**Kick-off: OM4 LC uniboot patch cord**

Data-centre technicians need a short multimode cord to join transceivers and patch panels inside a rack. Two OM4 fibres run in one round cable, with the same duplex LC connector at each end. One fibre sends and the other receives, so position A at one end must arrive at B at the other.

We plan 500,000 cords a year. This is a middle-priced product: cost counts, but not ahead of optical loss or a sound latch.

**Fit**
- Length is 1 m from tip to tip.
- The connector fits ports to IEC 61754-20 and TIA-604-10. These fix a 6.25 mm ferrule pitch, 4.47 mm square plugs, a catch 8.6 mm behind the nose and ears reaching 5.05 mm above the axis.
- The free ferrule tip stands 10.4 mm ahead of the catch. It must press with 5 to 6 N after 0.5 mm of travel.
- Ports swallow 12.1 mm of plug.
- Neighbouring duplex ports sit 13.5 mm apart, and each connector has 13 mm of height.
- The bare cable must be free to bend within 80 mm of the plug's nose.

**Use**
- One hand must free the connector in a full, running rack, without tools. One action of 15 N or less releases both latches.
- Other cords dragged past must not snag on the latches.
- The connector survives a 50 N straight pull on the cable, and 15 N at right angles, while latched.
- It works from -20 to 60 °C, including damp air.
- Loss is 0.25 dB at most per connection.
- Plastic mouldings are V-0.

Processes and suppliers are open. Please come back with a layout, the reasoning behind it, and a frank list of what still needs testing.

# The design

**What the port fixes and what the cable does to it**

The outside of each plug is settled by the standard. My freedom lies behind and inside it. Two plugs at 6.25 mm pitch are 10.72 mm wide together, so a 13.5 mm port spacing leaves under 1.4 mm a side for a body.

Three loads matter. A 50 N pull is shared by two latches, and each also holds back its ferrule spring: 50/2 + 5.5 = 30.5 N. A 15 N side load at the boot, about 25 mm behind the port's mouth, bends the connector. To let go, the ears must sink from 5.05 mm to the 3.415 mm of the latch root, a drop of 1.64 mm.

**Two plugs on one carrier**

Each ferrule goes in from behind its forward stop, and its spring then needs a backing. Plugs moulded in one with the body would still need a separate backstop. Two plugs with their own rear caps in a shell would work, but add two pieces and two joints per connector.

I choose one clip with two rigid square stubs. Each stub enters its plug by 6.55 mm, backs the spring and aims the plug. A housing slides over the clip from behind. The cable's pull runs through yarn, crimp, post, clip, plugs and latches, and bypasses the housing and the glass.

The stub is 3.39 mm square in a 3.45 mm bore, both tapered alike. The plug is split underneath, so its sides spring over the stub's barbs. Two tenons then enter mortises in the clip and tie the split shut.

At the port's mouth the side load gives each stub 15 × 25/2 = 188 Nmm. On a 3.36 mm square, 188/(3.36³/6) is 30 MPa. The small bore changes this little.

**One thumb, two latches**

A sliding release tab would have to turn its stroke into 4 mm of drop at the latch tips. A 45° cam needs 4 mm of slide, plus guides. A sprung thumb pad on the clip does the job with no extra piece, where a thumb can reach it. It is 8.6 mm wide and just covers both levers (6.25 + 2.3 = 8.55 mm). It also lies over the tips, so passing cords do not catch under them.

The pad's leaf is 0.42 mm thick and rises from a trough, which lengthens it. As the tips sink they also swing back, so the clip's front wall has two pockets for them. The lever's underside slopes at 26° and lands on the plug only when the ears are down.

The latch leaf is 0.73 mm thick at its root and thins toward the lever. A 0.65 mm strip turned 25° over 4.3 mm would be strained 0.325 × 0.436/4.3 = 3.3 %. Root and lever share some of the bend, so I expect about 2.5 %. That needs a tough, unfilled plastic.

**Plastic for plug and clip**

Both are unfilled PEI, which still yields at about 80 MPa at 60 °C. It is dearer than PA6 and harder to mould into the plug's walls, about 0.5 mm thick and 0.36 mm at the flared mouth, but the sums below fail PA6 at 60 °C. Glass filling would add stiffness where I need stretch. PEI is itself about three times as stiff as damp PA6, so the leaves of latch and pad are a sixth thinner than PA6 would have them, to keep the thumb's force within 15 N.

**Ferrules that float**

The ferrule is bought as one unit: 1.249 mm zirconia, brass flange and PTFE guide tube. A cone on the flange rests on a seat in the plug, and a hexagon stops it turning. Once mated, the cone leaves its seat and the ferrule can find its line.

The spring is 0.35 mm stainless wire, 2.1 mm outside, with eight active coils. Its rate is 70,000 × 0.35⁴/(8 × 1.75³ × 8) = 3.1 N/mm. From 6.8 mm free to 5.0 mm mated it gives 5.5 N. While the ears are still bent down, the plug overruns its latched place by about half a millimetre. The ferrule therefore moves about 1 mm for a moment; its stop is at 1.3 mm.

**Room for the glass**

The fibres part in a chamber in the clip, open underneath so that they can be led in. With the ferrules forward, I estimate their tightest bend at about 33 mm radius, and buy bend-insensitive fibre rated for 7.5 mm. The chamber also takes the bow when the ferrules move back, whose tighter radius is still to be worked out.

**Holding the cable**

The yarn is crimped on a brass post whose 1.8 mm bore slides over the 1.6 mm jacket. The clip is moulded round the post's two front grooves. At a groove the post has 2.17 mm² of brass, so 50 N makes 23 MPa.

A soft aluminium sleeve is crimped over the yarn to a 3.29 mm hexagon. Its thin stem carries bought heat-shrink tube, which grips the jacket. Unlined tube measures 2.95 mm on the stem, 3.10 mm at its thickest, and clears the housing's 3.2 mm bore. The soft boot is stretched 0.15 mm over a beaded spigot and slotted in alternate directions, so that it bends both ways.

**Making half a million cords**

- The plug's mould opens sideways, with core pins from both ends and a slide below. The gate is underneath, away from the latch root.
- The clip's mould opens up and down round the post, with slides for stubs, trigger and barbs.
- The housing is PC-ABS V0 on an axial core. Slits let its walls spring over the clip's barbs.
- The boot is a V-0 grade of TPE, stripped off its core pin.
- Posts are turned, sleeves cold-extruded and springs coiled.
- Ferrule units, tube and cable are bought.

**Building it along the cable**

1. Thread on boot, housing, tube, sleeve and clip, then strip the cable.
2. With the clip back on the jacket, lead the fibres through the stubs, so that A at one end is B at the other, and add the springs.
3. Glue the fibres into the ferrules, cure and cleave.
4. Bring the clip forward and snap on the plugs.
5. Crimp the yarn, then shrink the tube.
6. Polish both tips together.
7. Snap on housing and boot, then measure the loss.

**Check against the brief**

- **Length and crossing:** met; 1 m tip to tip, A to B.
- **Port interface:** met at rest on nominal sizes, including the 10.4 mm tip position. In latching, though, the plugs overrun to 12.6 mm, and the clip's gusset, which starts at 12.3 mm, can foul the port's mouth; it must start farther back.
- **Ferrule force:** to be tested; 5.5 N on nominal sizes, but 0.2 mm of free length shifts it by 0.6 N, so springs must be made to a load at 5.0 mm, not to a length.
- **Width:** met; 12.6 mm, which leaves 0.9 mm between neighbours.
- **Height:** met; 11.4 of 13 mm, from the housing's spine to the thumb pad.
- **Bare cable within 80 mm:** met; the tube ends at 71 mm.
- **One hand in a full rack:** not met. A connector above leaves 13 − 11.4 = 1.6 mm over the pad, too little for a thumb, so the trigger needs a tail that can be worked from behind; none is drawn yet.
- **Release without tools, 15 N:** to be tested. With leaves of 0.78 and 0.5 mm I estimate about 9 N against the mated ferrule springs in PA6. Some 7 N of that would bend the leaves, and PEI, at 3.2 GPa against some 1.1, is about three times as stiff as damp PA6: 3 × 7 + 2 = 23 N. The leaves of 0.65 and 0.42 mm, a sixth thinner, bring this to 21 × (5/6)³ + 2 = 14 N, too close to call met. If the trigger turns as a stiff piece, the pad's lip also swings about 1 mm forward, and the port's face is only 0.6 mm ahead of it, so it would strike. The lip must be set back, then tried in several ports.
- **Snagging:** to be tested; the pad covers both tips.
- **50 N pull:** to be tested hot. In damp PA6 a 0.78 mm latch leaf would see 44 to 47 MPa against a yield of about 45 at room temperature and 30 at 60 °C. There is no margin, hence PEI. Its leaf, a sixth thinner for the thumb's sake, sees up to 47 × (6/5)² = 68 MPa against PEI's 80 at 60 °C, so conditioned samples must be pulled hot first.
- **15 N at right angles:** to be tested hot. The stubs' 30 MPa is about the yield of damp PA6 at 60 °C, but well below PEI's 80 there. On PA6 stubs the housing might droop 2.6 mm or more; on the stiffer PEI I expect less, but it must be measured.
- **-20 to 60 °C, damp:** to be tested. A port that holds the ears down loads the leaf all the time. PEI creeps less than PA6, but its latch must be shown to spring back from the 2.5 % strain, press after press. If stress rose in step with strain, that would be 0.025 × 3,200 = 80 MPa, all of PEI's yield at 60 °C, so before it is pressed hot its true stress must be worked out, and the leaf reshaped if it yields. The clip must also not crack in the cold round its brass post, which shrinks less.
- **Loss of 0.25 dB:** to be tested on every cord.
- **V-0 mouldings:** to be tested at the plug's thinnest wall, 0.36 mm, which PEI must also be shown to fill. Its grade is still to be chosen; every other is V-0.
- **Middle price:** not costed; quotes for 500,000 a year are still to be asked for.

The latch is the weak spot. PEI gives it strength in damp heat, but pays with a stiffer press and a mould that is harder to fill.

design.py (build123d, millimetres) builds the pieces and their assembly, and ends with product, the parts list, where each made piece names the folder of its shop programs. Its other words: bodies: what moves as one, the first standing still; joins: how the copies of a body hold; joints: a tree, each at 0 in the pose drawn; stops: copies that meet at the end of a range; followers: pushed along until they touch; springs: their two ends; cables: drawn only; order: each copy with the way it comes from, and how far; show: about six seconds of the product at work; stands: false if it is held, hung or bolted down; mounted: what a wall, door or bench holds; set: formed after fitting; limbs: a latch, tab or flap that bends as part of its piece; yearly: how many are made in a year; spec: the ratings, loads, sizes and flows of such a product; tools: tool points with their payload.

FILE: design.py
"""OM4 duplex LC uniboot patch cord, 1 m. In a connector, y runs back from the plugs' noses and z rises from the ferrules' axes."""
from math import cos, pi, radians, sin, sqrt, tan

from build123d import *


DRAFT = 0.6
PLAY, CLEAR = 0.1, 0.2

# Plug: LC duplex face to IEC 61754-20 and TIA-604-10
PITCH, PLUG_W, PLUG_R, PLUG_L, NOSE_EDGE, LATCH_EDGE = 6.25, 4.47, 0.4, 13.4, 0.3, 0.15
NOSE_D, NOSE_L = 3.1, 3.4
ROOT_W, LEVER_W, EAR_W = 3.3, 2.3, 4.3
ROOT_Y, ROOT_Z, FLAT_Y = 1.2, 5.65 - PLUG_W / 2, 4.0
CATCH_Y, EAR_Z, EAR_H, EAR_L = 8.6, 5.05, 0.8, 1.6
GAP_Y, GAP_H, GAP_FLAT_Y = 2.4, 0.45, 3.0  # the narrow end of the gap under the latch
HEEL_Z = EAR_Z - (ROOT_Z - PLUG_W / 2) + PLAY / 2  # the catch's lower edge, which keeps the port's thrust close to the leaf
LEAF_T, LATCH_SLOPE, LATCH_PRESS = 0.65, 14, 25
LATCH_FLEX = (4.8, 3.05)  # the middle of the leaf's bend, about which the lever turns
RELIEF = 26  # the lever's underside rises so steeply that it lands only when the ears are as low as the root
RAMP_FOOT, RAMP_TOP = (6.5, 3.85), (7.2, 4.85)
TIP_Y, TIP_Z, TIP_T, TIP_L = 13.4, 6.9, 0.8, 2.8
WINDOW_Y, WINDOW_L, WINDOW_H = 9.6, 1.2, 1.6
SEAT_D, PLUG_BORE, BORE_R, FLARE, SPLIT_Y, SPLIT_W = 2.4, 3.45, 0.3, 0.15, 4.4, 1.8
BORE_TAPER, FLARE_ANGLE = 1.2, 10
FLARE_L = FLARE / tan(radians(FLARE_ANGLE))
TENON_Y, TENON_END, TENON_W, TENON_T, TENON_LEAD = PLUG_L - FLARE_L, 14.6, 0.8, 0.4, 0.6

# Ferrule: LC, IEC 61754-20
FERRULE_D, FERRULE_L, FERRULE_BORE, FERRULE_TIP = 1.249, 6.4, 0.127, 0.8
FERRULE_Y, FERRULE_FREE = CATCH_Y - 10.4, 4.95
MATED, TRAVEL = 0.5, 1.3  # the plug goes in past its latched place before the ears spring up

# The ferrule's flange and guide tube, and its spring (5.5 N when mated)
FLANGE_Y = FERRULE_Y + FERRULE_FREE
FLANGE_AF, FLANGE_NOSE, CONE, HEAD_L, FLANGE_L = 2.5, 2.0, 30, 2.4, 5.5
SOCKET_L, FLANGE_BORE, TAIL_D, GUIDE_D, GUIDE_L = FERRULE_L - FERRULE_FREE, 0.5, 0.9, 1.2, 7.0
WIRE, SPRING_D, COILS, SPRING_L, SPRING_FREE = 0.35, 2.1, 8, 5.5, 6.8
SPRING_Y = FLANGE_Y + HEAD_L

# The clip's two stubs, which carry the plugs and back their springs
STUB_Y, STUB_W, POCKET_D, STUB_BORE = SPRING_Y + TRAVEL, PLUG_BORE - 0.06, 2.25, 1.5
SIDE_BARB, KEY_BARB, BARB_H, KEY_Z = 0.25, 0.3, WINDOW_H - PLAY, (PLUG_W - PLUG_BORE + STUB_W) / 2
GUSSET_Y = 12.3  # behind the 12.1 that goes into the port
CATCH_W = SPLIT_W + 2 * KEY_BARB + PLAY

# Housing
BODY_W, BODY_H, BODY_R, WALL = 12.6, 6.2, 1.0, 1.0
TONGUE_Y, MOUTH_Y, DECK_Y, TAPER_Y, SHOULDER_Y, BOOT_Y = 13.8, 15.4, 21.6, 26.5, 33.3, 34.2
SHOULDER_W, SPINE_D, TONGUE_H, TONGUE_EDGE = 7.4, 7.2, 3.2, 0.4
EYE_Y, EYE_L, EYE_H, EYE_Z = 19.3, 1.7, 1.0, 1.45
ROOM_W, ROOM_H, ROOM_END = BODY_W - 2 * WALL, BODY_H - 2 * WALL, SHOULDER_Y - WALL
OPEN_W, OPEN_R, SLIT_W, SLIT_Y, BARB = 10.0, 0.7, 1.0, 26.0, 0.25
SPIGOT_D, SPIGOT_BORE, SPIGOT_END, BEAD_Y, BEAD_L, BEAD_H = 5.0, 3.2, 38.7, 35.9, 1.1, 0.3

# Clip and trigger
CLIP_Y, PLATE_Z, PLATE_EDGE, NOTCH_W, NOTCH_L, TIP_ROOM = PLUG_L + CLEAR, 2.7, 0.3, 1.0, 1.2, 0.9
TRIGGER_W, TRIGGER_T, TRIGGER_PRESS = 8.6, 0.42, 24.5
LIP_Y, LIP_T = 12.7, 0.6
CROWN, PAD_END, BELLY = (14.5, 7.8), (16.2, 7.3), (15.0, 5.6)
CLIP_W, CLIP_H = ROOM_W - 2 * CLEAR, ROOM_H - 2 * CLEAR
BACK, BEND, FOOT = (17.0, 6.55), (19.9, 4.9), (DECK_Y - CLEAR, CLIP_H / 2 + CLEAR)
FLEX = (21.0, PLATE_Z + PLAY)  # where the trigger's leaf starts to bend
WAIST_Y, POST_Y, CLIP_END, TAIL_W, SIDE_T, CHAMBER_Z = 22.5, 26.0, 28.2, 5.6, 0.9, 1.2
RIB_W, RIB_L, LUG_Y, LUG_L, LUG_W, LUG_H, TROUGH_Y = 2.0, 5.0, 17.4, 2.0, 1.6, 0.45, 19.4

# Crimp post, whose bore slides over the jacket, and sleeve
POST_D, POST_BORE, POST_L, POST_EDGE = 2.8, 1.8, 5.8, 0.1
GROOVE_D, GROOVE_W, ANCHOR_Z, GRIP_Z = 2.45, 0.5, (0.4, 1.3), (3.4, 4.5)
SLEEVE_Y, SLEEVE_D, SLEEVE_BORE, SLEEVE_L = CLIP_END + 0.2, 3.7, 3.1, 8.2
CRIMP_L, CUP_L, STEP_L, STEM_D, STEM_BORE = 3.2, 3.7, 0.9, 2.3, 1.8
CRIMP_AF = sqrt(pi / 4 * (SLEEVE_D**2 - SLEEVE_BORE**2 + POST_D**2) / cos(radians(30)))

# Boot, tube and cable
BOOT_D, BOOT_TIP, BOOT_L, BOOT_BORE = 6.8, 4.0, 16.5, 2.75
BOOT_MOUTH = SPIGOT_D - 0.15  # stretched over the spigot
SLOTS, SLOT_Y, SLOT_PITCH, SLOT_W, SLOT_WEB = 7, 37.4, 1.85, 0.5, 1.3
TUBE_Y, TUBE_END, SHRINK_FIT = SLEEVE_Y + CUP_L + STEP_L + PLAY, 71.0, 0.04
TUBE_BORE, TUBE_WALL = 1.0, 0.55  # of unlined 3/1 tube, fully recovered
CABLE_D, FIBRE_D, JACKET_Y, LEAD_L = 1.6, 0.25, SLEEVE_Y + CUP_L + STEP_L, 20
TUBE_D, SHRUNK_D = (sqrt(d**2 + 4 * TUBE_WALL * (TUBE_BORE + TUBE_WALL)) for d in (CABLE_D, STEM_D))  # it keeps its section on cable and stem
COIL_R, COIL_X, COIL_Y, COIL_TURNS = 35, 50, 204, 2.5
END_SPACING = 30


def across(y):
    """The plane across the connector at y, facing the cable."""
    return Plane((0, y, 0), x_dir=(-1, 0, 0), z_dir=(0, 1, 0))


def drafted(profile, width, angle=DRAFT):
    """A side profile drawn out to both sides, with draft from the middle."""
    with BuildPart() as body:
        extrude(profile.sketch, amount=width / 2, dir=(1, 0, 0))
        draft(body.faces().filter_by(Plane.YZ, reverse=True), Plane.YZ, angle)
        mirror(about=Plane.YZ)
    return body.part


def cone_y(d):
    """Where the flange's cone and its seat are d across."""
    return FLANGE_Y + (d - FLANGE_NOSE) / 2 / tan(radians(CONE))


def square_taper(width, rear, front):
    """A stub, or its bore in the plug: a rounded square, flared at the rear, that narrows toward the nose."""
    with BuildPart() as taper:
        with BuildSketch(Plane.XZ.offset(-rear)):
            RectangleRounded(width + 2 * FLARE, width + 2 * FLARE, BORE_R + FLARE)
        extrude(amount=FLARE_L, taper=FLARE_ANGLE)
        extrude(taper.faces().sort_by(Axis.Y)[0], amount=rear - FLARE_L - front, taper=BORE_TAPER)
    return taper.part


def key(width, front, rear, depth):
    """The round-nosed key under a stub, or the split in the plug that takes it."""
    with BuildPart() as bar:
        with BuildSketch():
            with Locations((0, rear)):
                SlotOverall(2 * (rear - front), width, rotation=90)
        extrude(amount=depth, dir=(0, 0, -1))
        split(bisect_by=across(rear), keep=Keep.BOTTOM)
    return bar.part


def plug_room():
    # The flange's cone seat and hexagon, the stub's bore, and a split underneath that lets the sides spring over the barbs
    corners = (FLANGE_AF + 1.5 * PLAY) / cos(radians(30))
    with BuildPart() as room:
        with BuildSketch():
            Polygon((0, NOSE_L), (SEAT_D / 2, NOSE_L), (SEAT_D / 2, cone_y(SEAT_D)), (corners, cone_y(2 * corners)), (corners, STUB_Y), (0, STUB_Y), align=None)
        revolve(axis=Axis.Y)
        with BuildSketch(across(0)):
            RegularPolygon(corners / 2, 6)
        extrude(amount=PLUG_L, mode=Mode.INTERSECT)
        add(square_taper(PLUG_BORE, PLUG_L, STUB_Y - PLAY))
        add(key(SPLIT_W, SPLIT_Y, PLUG_L, PLUG_W / 2 + PLAY))
    return room.part


def make_plug():
    top, slope = PLUG_W / 2, tan(radians(LATCH_SLOPE))
    knee = RAMP_FOOT[0], RAMP_FOOT[1] - LEAF_T

    def under(y):
        return y, HEEL_Z + (y - CATCH_Y) * tan(radians(RELIEF))

    def over(y):
        return y, RAMP_TOP[1] + (y - RAMP_TOP[0]) * slope

    with BuildPart() as plug:
        with BuildSketch(across(0)):
            RectangleRounded(PLUG_W, PLUG_W, PLUG_R)
        extrude(amount=PLUG_L)
        fillet(plug.faces().sort_by(Axis.Y)[0].edges(), NOSE_EDGE)
        # Latch: root, a spring leaf that thins so as to bend evenly, lever, and the ears that catch in the port
        with BuildPart() as leaf:
            with BuildSketch(Plane.YZ) as side:
                with BuildLine():
                    flat = Polyline((GAP_Y, top), (ROOT_Y, top), (ROOT_Y, ROOT_Z), (FLAT_Y, ROOT_Z))
                    TangentArc(flat @ 1, RAMP_FOOT, tangent=(1, 0))
                    Polyline(RAMP_FOOT, (CATCH_Y, EAR_Z - EAR_H / 2), under(CATCH_Y), knee)
                    gap = Line((GAP_Y, top + GAP_H), (GAP_FLAT_Y, top + GAP_H))
                    TangentArc(gap @ 1, knee, tangent=(1, 0))
                    ThreePointArc((GAP_Y, top + GAP_H), (GAP_Y - GAP_H / 2, top + GAP_H / 2), (GAP_Y, top))
                make_face()
                fillet(side.vertices().group_by(Axis.X)[0].sort_by(Axis.Y)[-1], PLUG_R)
            extrude(amount=ROOT_W / 2, both=True)
            fillet(leaf.edges().filter_by(Axis.Z).group_by(Axis.Y)[0], LATCH_EDGE)
        with BuildPart() as lever:
            with BuildSketch(Plane.YZ) as side:
                Polygon(RAMP_FOOT, knee, under(CATCH_Y), under(TIP_Y), (TIP_Y, TIP_Z), (TIP_Y - TIP_T, TIP_Z), over(TIP_Y - TIP_L), RAMP_TOP, align=None)
                fillet(side.vertices().filter_by_position(Axis.Y, RAMP_TOP[1] - PLAY, TIP_Z), NOSE_EDGE)
            extrude(amount=LEVER_W / 2, both=True)
            fillet([e for e in lever.edges().filter_by_position(Axis.Z, TIP_Z - TIP_T, TIP_Z) if abs(e.center().X) > PLAY], LATCH_EDGE)
        with BuildSketch(Plane.YZ) as ear:
            low, toe = EAR_Z - EAR_H, CATCH_Y - EAR_L
            Polygon((toe, low - 0.3), (CATCH_Y, low), (CATCH_Y, EAR_Z), (CATCH_Y - 0.3, EAR_Z), (toe, low + 0.1), align=None)
            fillet(ear.vertices().group_by(Axis.Y)[-1].sort_by(Axis.X)[0], 2 * PLUG_R)
        extrude(amount=EAR_W / 2, both=True)
        with BuildSketch(across(0)):
            Circle(NOSE_D / 2)
        extrude(amount=NOSE_L, mode=Mode.SUBTRACT)
        add(plug_room(), mode=Mode.SUBTRACT)
        # The split's lips run on as two tenons, which the clip's mortises tie together
        with BuildSketch(Plane.XY.offset(-top)):
            inner, outer = SPLIT_W / 2, SPLIT_W / 2 + TENON_W
            Polygon((inner, TENON_Y), (outer, TENON_Y), (outer, TENON_END - TENON_LEAD), (outer - TENON_LEAD, TENON_END), (inner, TENON_END), align=None)
            mirror(about=Plane.YZ)
        extrude(amount=TENON_T, dir=(0, 0, 1))
        with Locations((0, WINDOW_Y - WINDOW_L / 2, 0)):  # windows for the stub's barbs
            Box(PLUG_W, WINDOW_L, WINDOW_H, mode=Mode.SUBTRACT)
            Box(CATCH_W, WINDOW_L, PLUG_W, align=(Align.CENTER, Align.CENTER, Align.MAX), mode=Mode.SUBTRACT)
    return plug.part


def make_ferrule():
    # Polishing domes the tip; it is drawn flat
    with BuildPart() as ferrule:
        Cylinder(FERRULE_D / 2, FERRULE_L, align=(Align.CENTER, Align.CENTER, Align.MIN))
        chamfer(ferrule.edges().sort_by(Axis.Z)[0], (FERRULE_D - FERRULE_TIP) / 2)
        Hole(FERRULE_BORE / 2)
    return ferrule.part


def make_flange():
    r = FLANGE_AF * 0.6
    with BuildPart() as flange:
        with BuildSketch(Plane.XZ):
            Polygon((FERRULE_D / 2, 0), (FLANGE_NOSE / 2, 0), (r, cone_y(2 * r) - FLANGE_Y), (r, HEAD_L), (TAIL_D / 2, HEAD_L),
                    (TAIL_D / 2, FLANGE_L), (FLANGE_BORE / 2, FLANGE_L), (FLANGE_BORE / 2, SOCKET_L + 0.1), (FERRULE_D / 2, SOCKET_L), align=None)
        revolve(axis=Axis.Z)
        with BuildSketch():
            RegularPolygon(FLANGE_AF / 2, 6, major_radius=False)
        extrude(amount=FLANGE_L, mode=Mode.INTERSECT)
    return flange.part


def ring(outer, inner, length):
    with BuildPart() as tube:
        with BuildSketch():
            Circle(outer / 2)
            Circle(inner / 2, mode=Mode.SUBTRACT)
        extrude(amount=length)
    return tube.part


def make_guide_tube():
    return ring(GUIDE_D, TAIL_D, GUIDE_L)


def make_spring():
    return ring(SPRING_D, SPRING_D - 2 * WIRE, SPRING_L)


def make_post():
    with BuildPart() as post:
        add(ring(POST_D, POST_BORE, POST_L))
        mouth, tail = post.edges().filter_by(GeomType.CIRCLE).group_by(Axis.Z)
        chamfer([mouth.sort_by(SortBy.RADIUS)[0], *tail], POST_EDGE)
        with Locations(*[(0, 0, z) for z in ANCHOR_Z + GRIP_Z]):  # for the clip's moulding and the crimp; the mould shuts on the plain band between
            add(ring(POST_D + 1, GROOVE_D, GROOVE_W), mode=Mode.SUBTRACT)
    return post.part


def barbs(wall, height):
    """A pair of ramps that stand out past a wall of the plug, and catch behind its windows."""
    lead = WINDOW_Y - WINDOW_L + PLAY
    with BuildSketch() as pair:
        Polygon((0, lead), (wall - PLAY, lead), (wall + height, WINDOW_Y - 0.25), (wall + height, WINDOW_Y), (0, WINDOW_Y), align=None)
        mirror(about=Plane.YZ)
    return pair.sketch


def stub():
    # A closed square tube that bears flat on the plug's lips, and a key that fills the split, bears on the port's floor and ends in a gusset;
    # both have rigid barbs
    with BuildPart() as tube:
        add(square_taper(STUB_W, CLIP_Y, STUB_Y))
        chamfer(tube.faces().sort_by(Axis.Y)[0].edges(), LATCH_EDGE)
        add(key(SPLIT_W - PLAY, STUB_Y + CLEAR, CLIP_Y, KEY_Z))
        with BuildSketch(Plane.YZ):
            Polygon((GUSSET_Y, -KEY_Z), (CLIP_Y, -BODY_H / 2), (CLIP_Y, -KEY_Z), align=None)
        extrude(amount=(SPLIT_W - PLAY) / 2, both=True)
        extrude(barbs(PLUG_BORE / 2 - (PLUG_L - FLARE_L - WINDOW_Y) * tan(radians(BORE_TAPER)), SIDE_BARB), amount=BARB_H / 2, both=True)
        extrude(barbs(SPLIT_W / 2, KEY_BARB), amount=KEY_Z, dir=(0, 0, -1))
    return tube.part


def stub_room():
    # The spring's pocket, and the bore for guide tube and fibre
    floor, end = SPRING_Y + SPRING_L, MOUTH_Y + PLAY
    mouth = STUB_BORE / 2 + (end - floor) * tan(radians(DRAFT))
    with BuildPart() as room:
        with BuildSketch():
            Polygon((0, STUB_Y), (POCKET_D / 2, STUB_Y), (POCKET_D / 2, floor), (mouth, floor), (STUB_BORE / 2, end), (0, end), align=None)
        revolve(axis=Axis.Y)
    return room.part


def chamber():
    # Open underneath, so that the fibres are led from the post past a rib into the stubs; they bow here when the ferrules are pushed back
    half = CLIP_W / 2 - SIDE_T
    with BuildPart() as room:
        with BuildSketch(Plane.XY.offset(-BODY_H / 2)) as plan:
            Polygon((0, MOUTH_Y), (half, MOUTH_Y), (half, WAIST_Y), (TAIL_W / 2, POST_Y - PLAY), (0, POST_Y - PLAY), align=None)
            mirror(about=Plane.YZ)
            with Locations((0, MOUTH_Y)):
                RectangleRounded(RIB_W, 2 * RIB_L, 2 * PLUG_R, mode=Mode.SUBTRACT)
        extrude(amount=BODY_H / 2 + CHAMBER_Z, dir=(0, 0, 1), taper=DRAFT)
        with Locations((0, POST_Y, CHAMBER_Z)):  # square to the post's mouth, which shuts on the mould here
            Box(POST_D + CLEAR, 1, BODY_H / 2 + CHAMBER_Z, align=(Align.CENTER, Align.MAX, Align.MAX))
    return room.part


def trigger_side():
    """A thumb pad, whose belly cams the latches down, on a long, even leaf that rises from a trough behind the plate."""
    lip, sunk, front = TIP_Z + PLAY / 2, CLIP_H / 2 - CLEAR, CLIP_Y + PLATE_EDGE
    with BuildSketch(Plane.YZ) as side:
        with BuildLine():
            ThreePointArc((LIP_Y, lip + LIP_T), CROWN, PAD_END)
            Line(PAD_END, BACK)
            back = ThreePointArc(BACK, BEND, FOOT)
            inside = ThreePointArc(*[back @ k + (back.arc_center - back @ k).normalized() * TRIGGER_T for k in (0, 0.5, 1)])
            root = inside @ 1
            Polyline(FOOT, (FOOT[0], sunk), (front, sunk), (front, PLATE_Z), (TROUGH_Y, PLATE_Z), (TROUGH_Y + PLATE_EDGE, root.Y), root)
            Polyline(inside @ 0, BELLY, (TIP_Y, lip), (LIP_Y, lip), (LIP_Y, lip + LIP_T))
        make_face()
        fillet(side.vertices().group_by(Axis.X)[0], CLEAR)
        fillet([side.vertices().sort_by_distance(at)[0] for at in (BELLY, root)], PLUG_R)
    return side.sketch

def make_clip():
    with BuildPart() as clip:
        # Front wall, whose corners show above and below the housing's tongues
        with BuildSketch(across(CLIP_Y)):
            RectangleRounded(BODY_W - 2 * PLAY, BODY_H, BODY_R)
        extrude(amount=MOUTH_Y - CLIP_Y)
        with GridLocations(BODY_W, 0, 2, 1):
            Box(BODY_W - CLIP_W, 2 * CLIP_END, TONGUE_H + CLEAR, mode=Mode.SUBTRACT)
        with Locations((0, CLIP_Y, PLATE_Z - PLATE_EDGE)):  # room for the latches' tips
            Box(BODY_W, 2 * PLATE_EDGE, BODY_H, align=(Align.CENTER, Align.CENTER, Align.MIN), mode=Mode.SUBTRACT)
            Box(TRIGGER_W + CLEAR, 2 * CLIP_END, BODY_H, align=(Align.CENTER, Align.CENTER, Align.MIN), mode=Mode.SUBTRACT)
        # Frame round the fibre chamber
        with BuildPart():
            with BuildSketch(Plane.YZ, mode=Mode.PRIVATE) as frame:
                with Locations((CLIP_END, 0)):
                    Rectangle(CLIP_END - MOUTH_Y + 1, CLIP_H, align=(Align.MAX, Align.CENTER))
            add(drafted(frame, CLIP_W))
            with BuildSketch():
                Polygon((0, 0), (CLIP_W / 2, 0), (CLIP_W / 2, WAIST_Y), (TAIL_W / 2, CLIP_END), (0, CLIP_END), align=None)
                mirror(about=Plane.YZ)
            extrude(amount=BODY_H, both=True, mode=Mode.INTERSECT)
        add(chamber(), mode=Mode.SUBTRACT)
        with GridLocations(PITCH, 0, 2, 1):
            add(stub())
            add(stub_room(), mode=Mode.SUBTRACT)
            with Locations((0, TENON_END + CLEAR, -STUB_W / 2)), GridLocations(SPLIT_W + TENON_W, 0, 2, 1):  # mortises for the plug's tenons
                Box(TENON_W + PLAY, TENON_END + CLEAR - TENON_Y, BODY_H, align=(Align.CENTER, Align.MAX, Align.MAX), mode=Mode.SUBTRACT)
        # Barbs for the housing's four windows, and a lug for the catch in its underside
        with BuildSketch(Plane.XY.offset(EYE_Z), Plane.XY.offset(-EYE_Z)):
            root, crest, face = CLIP_W / 2 - PLAY, ROOM_W / 2 + BARB, EYE_Y + PLAY
            Polygon((root, face), (crest, face), (crest, face + 0.3), (root, face + EYE_L), align=None)
            mirror(about=Plane.YZ)
        extrude(amount=EYE_H / 2 - 1.5 * PLAY, both=True)
        with BuildSketch(Plane.YZ):
            root, crest = PLAY - CLIP_H / 2, -ROOM_H / 2 - LUG_H
            Polygon((LUG_Y, root), (LUG_Y, crest), (LUG_Y + 0.4, crest), (LUG_Y + LUG_L, root), align=None)
        extrude(amount=LUG_W / 2, both=True)
        with BuildPart() as trigger:  # all but its back is formed from the sides, with draft
            extrude(trigger_side(), amount=TRIGGER_W / 2, dir=(1, 0, 0))
            draft(trigger.faces().filter_by(Plane.YZ, reverse=True).filter_by(lambda f: f.normal_at().Y < 0.4), Plane.YZ, DRAFT)
            mirror(about=Plane.YZ)
        with Locations((0, CLIP_Y, CLIP_H / 2)):
            Box(NOTCH_W, 2 * NOTCH_L, BODY_R, align=(Align.CENTER, Align.CENTER, Align.MIN), mode=Mode.SUBTRACT)
        with Locations((0, CLIP_Y, PLUG_W / 2 - PLAY)), GridLocations(PITCH, 0, 2, 1):  # pockets that the latches' tips sink into
            Box(TRIGGER_W + CLEAR - PITCH, 2 * TIP_ROOM, BODY_R, align=(Align.CENTER, Align.CENTER, Align.MIN), mode=Mode.SUBTRACT)
        # Room of the post that it is moulded round
        with Locations(along(POST_Y)):
            add(make_post(), mode=Mode.SUBTRACT)
            Cylinder(POST_BORE / 2 + 2 * POST_EDGE, POST_L, align=(Align.CENTER, Align.CENTER, Align.MIN), mode=Mode.SUBTRACT)
    return clip.part

def housing_room(openings=True):
    # The room for the clip and the crimp, drafted from the mouth
    def half(size, y):
        return size / 2 - (y - MOUTH_Y) * tan(radians(DRAFT))

    with BuildPart() as room:
        with BuildSketch(Plane.YZ):
            Polygon((0, -half(ROOM_H, 0)), (ROOM_END, -half(ROOM_H, ROOM_END)), (ROOM_END, half(ROOM_H, ROOM_END)), (0, half(ROOM_H, 0)), align=None)
        extrude(amount=BODY_W, both=True)
        if openings:  # for the trigger above, and slits below that let side walls and underside spring
            with BuildSketch():
                RectangleRounded(OPEN_W, 2 * DECK_Y, OPEN_R)
            extrude(amount=BODY_H)
            with BuildSketch(), GridLocations(OPEN_W - SLIT_W, 0, 2, 1):
                SlotOverall(2 * SLIT_Y, SLIT_W, rotation=90)
            extrude(amount=-BODY_H)
        with BuildSketch():
            Polygon((0, 0), (half(ROOM_W, 0), 0), (half(ROOM_W, TAPER_Y), TAPER_Y), (SHOULDER_W / 2 - 0.7 * WALL, ROOM_END), (0, ROOM_END), align=None)
            mirror(about=Plane.YZ)
        extrude(amount=BODY_H, both=True, mode=Mode.INTERSECT)
        with Locations(along(ROOM_END)):  # for the sleeve's shoulder
            Cone((SLEEVE_D + PLAY) / 2, SPIGOT_BORE / 2, STEP_L, align=(Align.CENTER, Align.CENTER, Align.MIN))
    return room.part


def spigot(d):
    """The outline of the housing's beaded spigot, or of the boot's mouth."""
    r = d / 2
    return (r, BOOT_Y), (r, BEAD_Y), (r + BEAD_H, BEAD_Y), (r + BEAD_H, BEAD_Y + 0.3), (r, BEAD_Y + BEAD_L), (r, SPIGOT_END)


def make_housing():
    with BuildPart() as housing:
        with BuildSketch() as plan:
            Polygon((0, TONGUE_Y), (BODY_W / 2, TONGUE_Y), (BODY_W / 2, TAPER_Y), (SHOULDER_W / 2, SHOULDER_Y), (0, SHOULDER_Y), align=None)
            mirror(about=Plane.YZ)
            fillet(plan.vertices().filter_by_position(Axis.Y, TAPER_Y - 1, TAPER_Y + 1), 2 * BODY_R)
        extrude(amount=BODY_H / 2, both=True)
        fillet(housing.edges().filter_by_position(Axis.Y, MOUTH_Y, SHOULDER_Y - 1).filter_by(lambda e: abs(e.center().Z) > 1), BODY_R)
        # Spine
        with BuildSketch():
            Polygon((0, DECK_Y), (SPINE_D / 2, DECK_Y), (SPINE_D / 2, SHOULDER_Y), (BOOT_D / 2, BOOT_Y), *spigot(SPIGOT_D), (0, SPIGOT_END), align=None)
        revolve(axis=Axis.Y)
        add(housing_room(), mode=Mode.SUBTRACT)
        # The underside stays flat between its slits, and its window catches the clip's lug
        with Locations((0, SLIT_Y, -BODY_H / 2)):
            Box(BODY_W, SLIT_Y, BODY_H, align=(Align.CENTER, Align.MAX, Align.MAX), mode=Mode.SUBTRACT)
        with BuildSketch():
            with Locations((0, LUG_Y - PLAY)):
                RectangleRounded(LUG_W + 2 * CLEAR, LUG_L + CLEAR, CLEAR, align=(Align.CENTER, Align.MIN))
        extrude(amount=-BODY_H, mode=Mode.SUBTRACT)
        with BuildSketch(across(SPIGOT_END)):
            Circle(SPIGOT_BORE / 2)
        extrude(amount=TAPER_Y - SPIGOT_END, mode=Mode.SUBTRACT)
        # Notches for the clip's corners, which leave two tongues
        with BuildSketch(across(TONGUE_Y)):
            Rectangle(2 * BODY_W, 2 * BODY_H)
            Rectangle(2 * BODY_W, TONGUE_H, mode=Mode.SUBTRACT)
        extrude(amount=MOUTH_Y - TONGUE_Y, mode=Mode.SUBTRACT)
        chamfer(housing.edges().group_by(Axis.Y)[0].filter_by(Axis.X), TONGUE_EDGE)
        # Windows
        with BuildSketch(Plane.YZ):
            with Locations((EYE_Y + EYE_L / 2, 0)), GridLocations(0, 2 * EYE_Z, 1, 2):
                Rectangle(EYE_L, EYE_H)
        extrude(amount=BODY_W, both=True, mode=Mode.SUBTRACT)
    return housing.part


def make_sleeve_blank():
    with BuildPart() as sleeve:
        with BuildSketch(Plane.XZ):
            Polygon((SLEEVE_BORE / 2, 0), (SLEEVE_D / 2, 0), (SLEEVE_D / 2, CUP_L + 0.2), (STEM_D / 2, CUP_L + STEP_L), (STEM_D / 2, SLEEVE_L),
                    (STEM_BORE / 2, SLEEVE_L), (STEM_BORE / 2, CUP_L + STEP_L - 0.4), (SLEEVE_BORE / 2, CUP_L - 0.2), align=None)
        revolve(axis=Axis.Z)
    return sleeve.part


def make_sleeve():
    """As crimped by a hexagon die, whose ridges sink it into the post's grooves."""
    with BuildPart() as sleeve:
        add(make_sleeve_blank())
        split(bisect_by=Plane.XY.offset(CRIMP_L))
        with BuildSketch():
            RegularPolygon(CRIMP_AF / 2, 6, major_radius=False)
            Circle(POST_D / 2, mode=Mode.SUBTRACT)
        extrude(amount=CRIMP_L)
        with Locations(*[(0, 0, POST_Y + z - SLEEVE_Y) for z in GRIP_Z]):
            add(ring(POST_D, GROOVE_D, GROOVE_W))
            with Locations((0, 0, GROOVE_W / 4)):
                add(ring(2 * SLEEVE_D, POST_D + PLAY, GROOVE_W / 2), mode=Mode.SUBTRACT)
    return sleeve.part


def make_shrink_tube():
    # As shrunk; it bends with the cable, and is drawn straight
    grip, length, bore = SLEEVE_Y + SLEEVE_L - TUBE_Y, TUBE_END - TUBE_Y, STEM_D - SHRINK_FIT
    with BuildPart() as tube:
        with BuildSketch(Plane.XZ):
            Polygon((bore / 2, 0), (SHRUNK_D / 2, 0), (SHRUNK_D / 2, grip + 0.3), (TUBE_D / 2, grip + 1.5), (TUBE_D / 2, length), (CABLE_D / 2, length),
                    (CABLE_D / 2, grip + 1), (bore / 2, grip), align=None)
        revolve(axis=Axis.Z)
    return tube.part


def boot_bore():
    # With a groove for the spigot's bead
    end = BOOT_Y + BOOT_L
    with BuildPart() as bore:
        with BuildSketch():
            Polygon((0, BOOT_Y), *spigot(BOOT_MOUTH), (SPIGOT_BORE / 2, SPIGOT_END), (BOOT_BORE / 2, end), (0, end), align=None)
        revolve(axis=Axis.Y)
    return bore.part


def boot_cone():
    with BuildPart() as cone:
        with Locations(along(BOOT_Y)):
            Cone(BOOT_D / 2, BOOT_TIP / 2, BOOT_L, align=(Align.CENTER, Align.CENTER, Align.MIN))
        fillet(cone.faces().sort_by(Axis.Y)[-1].edges(), NOSE_EDGE)
        for k in range(SLOTS):  # pairs of slots, each square to the last
            with BuildSketch(across(SLOT_Y + k * SLOT_PITCH - SLOT_W / 2)):
                Circle(BOOT_D)
                Rectangle(SLOT_WEB, 3 * BOOT_D, rotation=90 * k, mode=Mode.SUBTRACT)
            extrude(amount=SLOT_W, mode=Mode.SUBTRACT)
    return cone.part


def make_boot():
    with BuildPart() as boot:
        add(boot_cone())
        add(boot_bore(), mode=Mode.SUBTRACT)
    return boot.part


def along(y):
    """Lays a round piece on the connector's axis, from y toward the cable."""
    return Location((0, y, 0), (-90, 0, 0))


ENDS = [Vector(0, 0, SPINE_D / 2 + k * END_SPACING) for k in range(2)]
CHANNELS = [end + Vector(side * PITCH / 2, 0, 0) for end in ENDS for side in (-1, 1)]

if __name__ == "__main__":
    plug, ferrule, flange, guide, spring = make_plug(), make_ferrule(), make_flange(), make_guide_tube(), make_spring()
    clip, post, sleeve, tube, housing, boot = make_clip(), make_post(), make_sleeve(), make_shrink_tube(), make_housing(), make_boot()
    assembly = Compound(children=[
        *[Location(at) * plug for at in CHANNELS],  # Plug
        *[Location(at) * along(FERRULE_Y) * ferrule for at in CHANNELS],  # Ferrule
        *[Location(at) * along(FLANGE_Y) * flange for at in CHANNELS],  # Flange
        *[Location(at) * along(SPRING_Y) * guide for at in CHANNELS],  # Guide tube
        *[Location(at) * along(SPRING_Y) * spring for at in CHANNELS],  # Spring
        *[Location(at) * clip for at in ENDS],  # Trigger clip
        *[Location(at) * along(POST_Y) * post for at in ENDS],  # Crimp post
        *[Location(at) * along(SLEEVE_Y) * sleeve for at in ENDS],  # Crimp sleeve
        *[Location(at) * along(TUBE_Y) * tube for at in ENDS],  # Shrink tube
        *[Location(at) * housing for at in ENDS],  # Housing
        *[Location(at) * boot for at in ENDS],  # Boot
    ])


def on_axis(at, y):
    return list(at + Vector(0, y, 0))


def cord():
    """The cable: out of one crimp, round its coil and into the other, 1 m from tip to tip."""
    route = [["cord", on_axis(ENDS[0], y), [0, 1, 0]] for y in (JACKET_Y, TUBE_END)]
    lead = Vector(COIL_X - COIL_R, COIL_Y - TUBE_END, 0).normalized()
    route.append(["cord", on_axis(ENDS[0] + lead * LEAD_L, TUBE_END), list(lead)])
    for k in range(int(4 * COIL_TURNS) + 1):
        a = radians(90 * k)
        route.append(["cord", [COIL_X - COIL_R * cos(a), COIL_Y + COIL_R * sin(a), ENDS[0].Z + k * CABLE_D / 3], [sin(a), cos(a), 0]])
    return route + [["cord", on_axis(ENDS[1], y), [0, -1, 0]] for y in (TUBE_END + LEAD_L, TUBE_END, JACKET_Y)]


def fibre(n, at, end):
    # A coated fibre is glued up to its flange's tail, and swings freely from there through stub, chamber and post into the jacket (R33 at least)
    beside = end + (at - end).normalized() * FIBRE_D / 2
    glued = [[f"ferrule {n}", on_axis(at, y), BEHIND] for y in (FERRULE_Y + FERRULE_L, FLANGE_Y + FLANGE_L)]
    return glued + [["cord", on_axis(beside, JACKET_Y), BEHIND]]


def plug_steps(n):
    return [{"put": [f"Spring-{n}"], "from": AHEAD, "travel": 7},
            {"put": [f"Ferrule-{n}", f"Flange-{n}", f"Guide tube-{n}"], "from": AHEAD, "travel": 8},
            {"put": [f"Plug-{n}"], "from": AHEAD, "travel": 16}]


def end_steps(e):
    # Boot, housing, tube, sleeve and clip are first threaded on the cable. The clip waits on the jacket while the fibres, which stand out of its stubs,
    # are glued into the ferrules; all then goes together along the axis, and the pair is polished
    return [
        {"put": [f"Crimp post-{e}"]}, {"put": [f"Trigger clip-{e}"], "from": AHEAD, "travel": 3},  # moulded round the post, not pushed on
        *plug_steps(2 * e - 1), *plug_steps(2 * e),
        {"put": [f"Crimp sleeve-{e}"], "from": BEHIND, "travel": 6},
        {"put": [f"Shrink tube-{e}"], "from": BEHIND, "travel": 5},
        {"put": [f"Housing-{e}"], "from": BEHIND, "travel": 64},
        {"put": [f"Boot-{e}"], "from": BEHIND, "travel": 42}]


AHEAD, BEHIND, AQUA, WHITE = [0, -1, 0], [0, 1, 0], "#6fc2ae plastic", "#f1f1ef plastic"
TIP = "LC multimode ferrule, zirconia 1.249 x 6.4, with flange and guide tube"
PLUGS = [(n, (n + 1) // 2, at) for n, at in enumerate(CHANNELS, 1)]
product = {
    "name": "OM4 LC uniboot fibre patch cord, 1 m",
    "yearly": 500000,
    "pieces": {
        "Plug": {"folder": "plug", "material": "PEI", "finish": AQUA},
        "Ferrule": {"bought": TIP, "material": "zirconia ceramic", "finish": "white ceramic", "grams": 0.05},
        "Flange": {"bought": TIP, "material": "brass", "finish": "nickel", "grams": 0.1},
        "Guide tube": {"bought": TIP, "material": "PTFE", "finish": WHITE, "grams": 0.01},
        "Spring": {"folder": "spring", "material": "stainless steel 304", "finish": "stainless steel"},
        "Trigger clip": {"folder": "trigger_clip", "material": "PEI", "finish": AQUA},
        "Crimp post": {"folder": "crimp_post", "material": "brass C360", "finish": "brass"},
        "Crimp sleeve": {"folder": "crimp_sleeve", "material": "aluminium 1050-H14", "finish": "aluminium", "set": True},
        "Shrink tube": {"bought": f"unlined polyolefin heat-shrink tube 3/1, VW-1, recovered wall {TUBE_WALL} (0.65 at most), 40 long", "material": "polyolefin", "finish": WHITE, "grams": 0.15},
        "Housing": {"folder": "housing", "material": "PC-ABS V0", "finish": WHITE},
        "Boot": {"folder": "boot", "material": "TPE", "finish": WHITE},  # a V0 grade
    },
    "bodies": {"cord": [], **{f"ferrule {n}": [f"Ferrule-{n}", f"Flange-{n}", f"Guide tube-{n}"] for n, e, at in PLUGS}},
    "joins": [  # the shrink tube is shrunk on by heat, and grips the sleeve's stem and the jacket
        *[[f"Plug-{n}", f"Trigger clip-{e}", "snap"] for n, e, at in PLUGS],
        *[[f"{a}-{e}", f"{b}-{e}", how] for e in (1, 2) for a, b, how in (
            ("Trigger clip", "Crimp post", "overmould"), ("Crimp sleeve", "Crimp post", "crimp"), ("Shrink tube", "Crimp sleeve", "press"),
            ("Housing", "Trigger clip", "snap"), ("Boot", "Housing", "snap"))]],
    "joints": [{"name": f"float {n}", "type": "slide", "on": "cord", "moves": f"ferrule {n}", "at": on_axis(at, SPRING_Y), "axis": BEHIND, "range": [0, TRAVEL]}
               for n, e, at in PLUGS],
    "stops": [
        *[{"joint": f"float {n}", "at": stop, "between": [f"Flange-{n}", other]}
          for n, e, at in PLUGS for stop, other in ((0, f"Plug-{n}"), (TRAVEL, f"Trigger clip-{e}"))],
        *[{"joint": f"latch {n}", "at": LATCH_PRESS, "between": [f"latch {n}", f"Plug-{n}"]} for n, e, at in PLUGS]],
    "springs": [{"copy": f"Spring-{n}", "from": [f"ferrule {n}", on_axis(at, SPRING_Y)], "to": ["cord", on_axis(at, SPRING_Y + SPRING_L)]} for n, e, at in PLUGS],
    "limbs": [  # latches and triggers bend all along their leaves, not about one line
        *[{"name": f"latch {n}", "of": f"Plug-{n}", "box": [[-EAR_W, LATCH_FLEX[0], (PLUG_W + GAP_H) / 2], [EAR_W, TIP_Y + 1, TIP_Z + 1]],
           "at": list(at + Vector(0, *LATCH_FLEX)), "axis": [-1, 0, 0], "range": [0, LATCH_PRESS]} for n, e, at in PLUGS],
        *[{"name": f"trigger {e}", "of": f"Trigger clip-{e}", "box": [[-(TRIGGER_W + PLAY) / 2, LIP_Y - 1, FLEX[1]], [(TRIGGER_W + PLAY) / 2, DECK_Y, CROWN[1] + 1]],
           "at": list(at + Vector(0, *FLEX)), "axis": [1, 0, 0], "range": [0, TRIGGER_PRESS]} for e, at in enumerate(ENDS, 1)]],
    "followers": [{"joint": f"latch {n}", "between": [f"latch {n}", f"trigger {e}"], "toward": -1} for n, e, at in PLUGS],
    # One cable, whose two bend-insensitive OM4 fibres (R7.5) lie loose in its yarn, cross from A to B and end at the ferrules' tips
    "cables": [  # the yarn, crimped on the posts, is left out
        {"d": CABLE_D, "finish": "#b8408a plastic", "through": cord()},
        *[{"d": FIBRE_D, "finish": "clear", "through": fibre(n, at, ENDS[e - 1])} for n, e, at in PLUGS]],
    # Both ends are built on the cable
    "order": [*end_steps(1), {"group": "far end", "steps": end_steps(2)}, {"put": ["@far end"], "from": [0, 0, 1], "travel": 10}],
    "show": [
        {"move": {f"float {n}": MATED for n, e, at in PLUGS}, "seconds": 1.5},
        {"move": {"trigger 1": TRIGGER_PRESS, "trigger 2": TRIGGER_PRESS}, "seconds": 1.5},
        {"move": {f"float {n}": 0 for n, e, at in PLUGS}, "seconds": 1.5},
        {"move": {"trigger 1": 0, "trigger 2": 0}, "seconds": 1.5}],
    "stands": False,  # it hangs in two ports
    "mounted": [f"Plug-{n}" for n, e, at in PLUGS],  # latched in the ports, whose ferrules push the floats back
    "spec": {"mates": [["Plug-1", "LC duplex plug"]], "swap": {"pull": BEHIND, "grip": "Housing-1", "release": "trigger 1", "tools": False},
             "celsius": [-20, 60], "work": [{"drive": "trigger 1", "by": "finger", "out": "latch 1", "travel": LATCH_PRESS}],
             "loads": [{"on": f"Crimp post-{e}", "newtons": 50, "way": BEHIND} for e in (1, 2)]
             + [{"on": "Housing-1", "newtons": 15, "way": [0, 0, -1], "at": on_axis(ENDS[0], SLOT_Y)}]},  # the cord pulled straight, and at 90 degrees
}
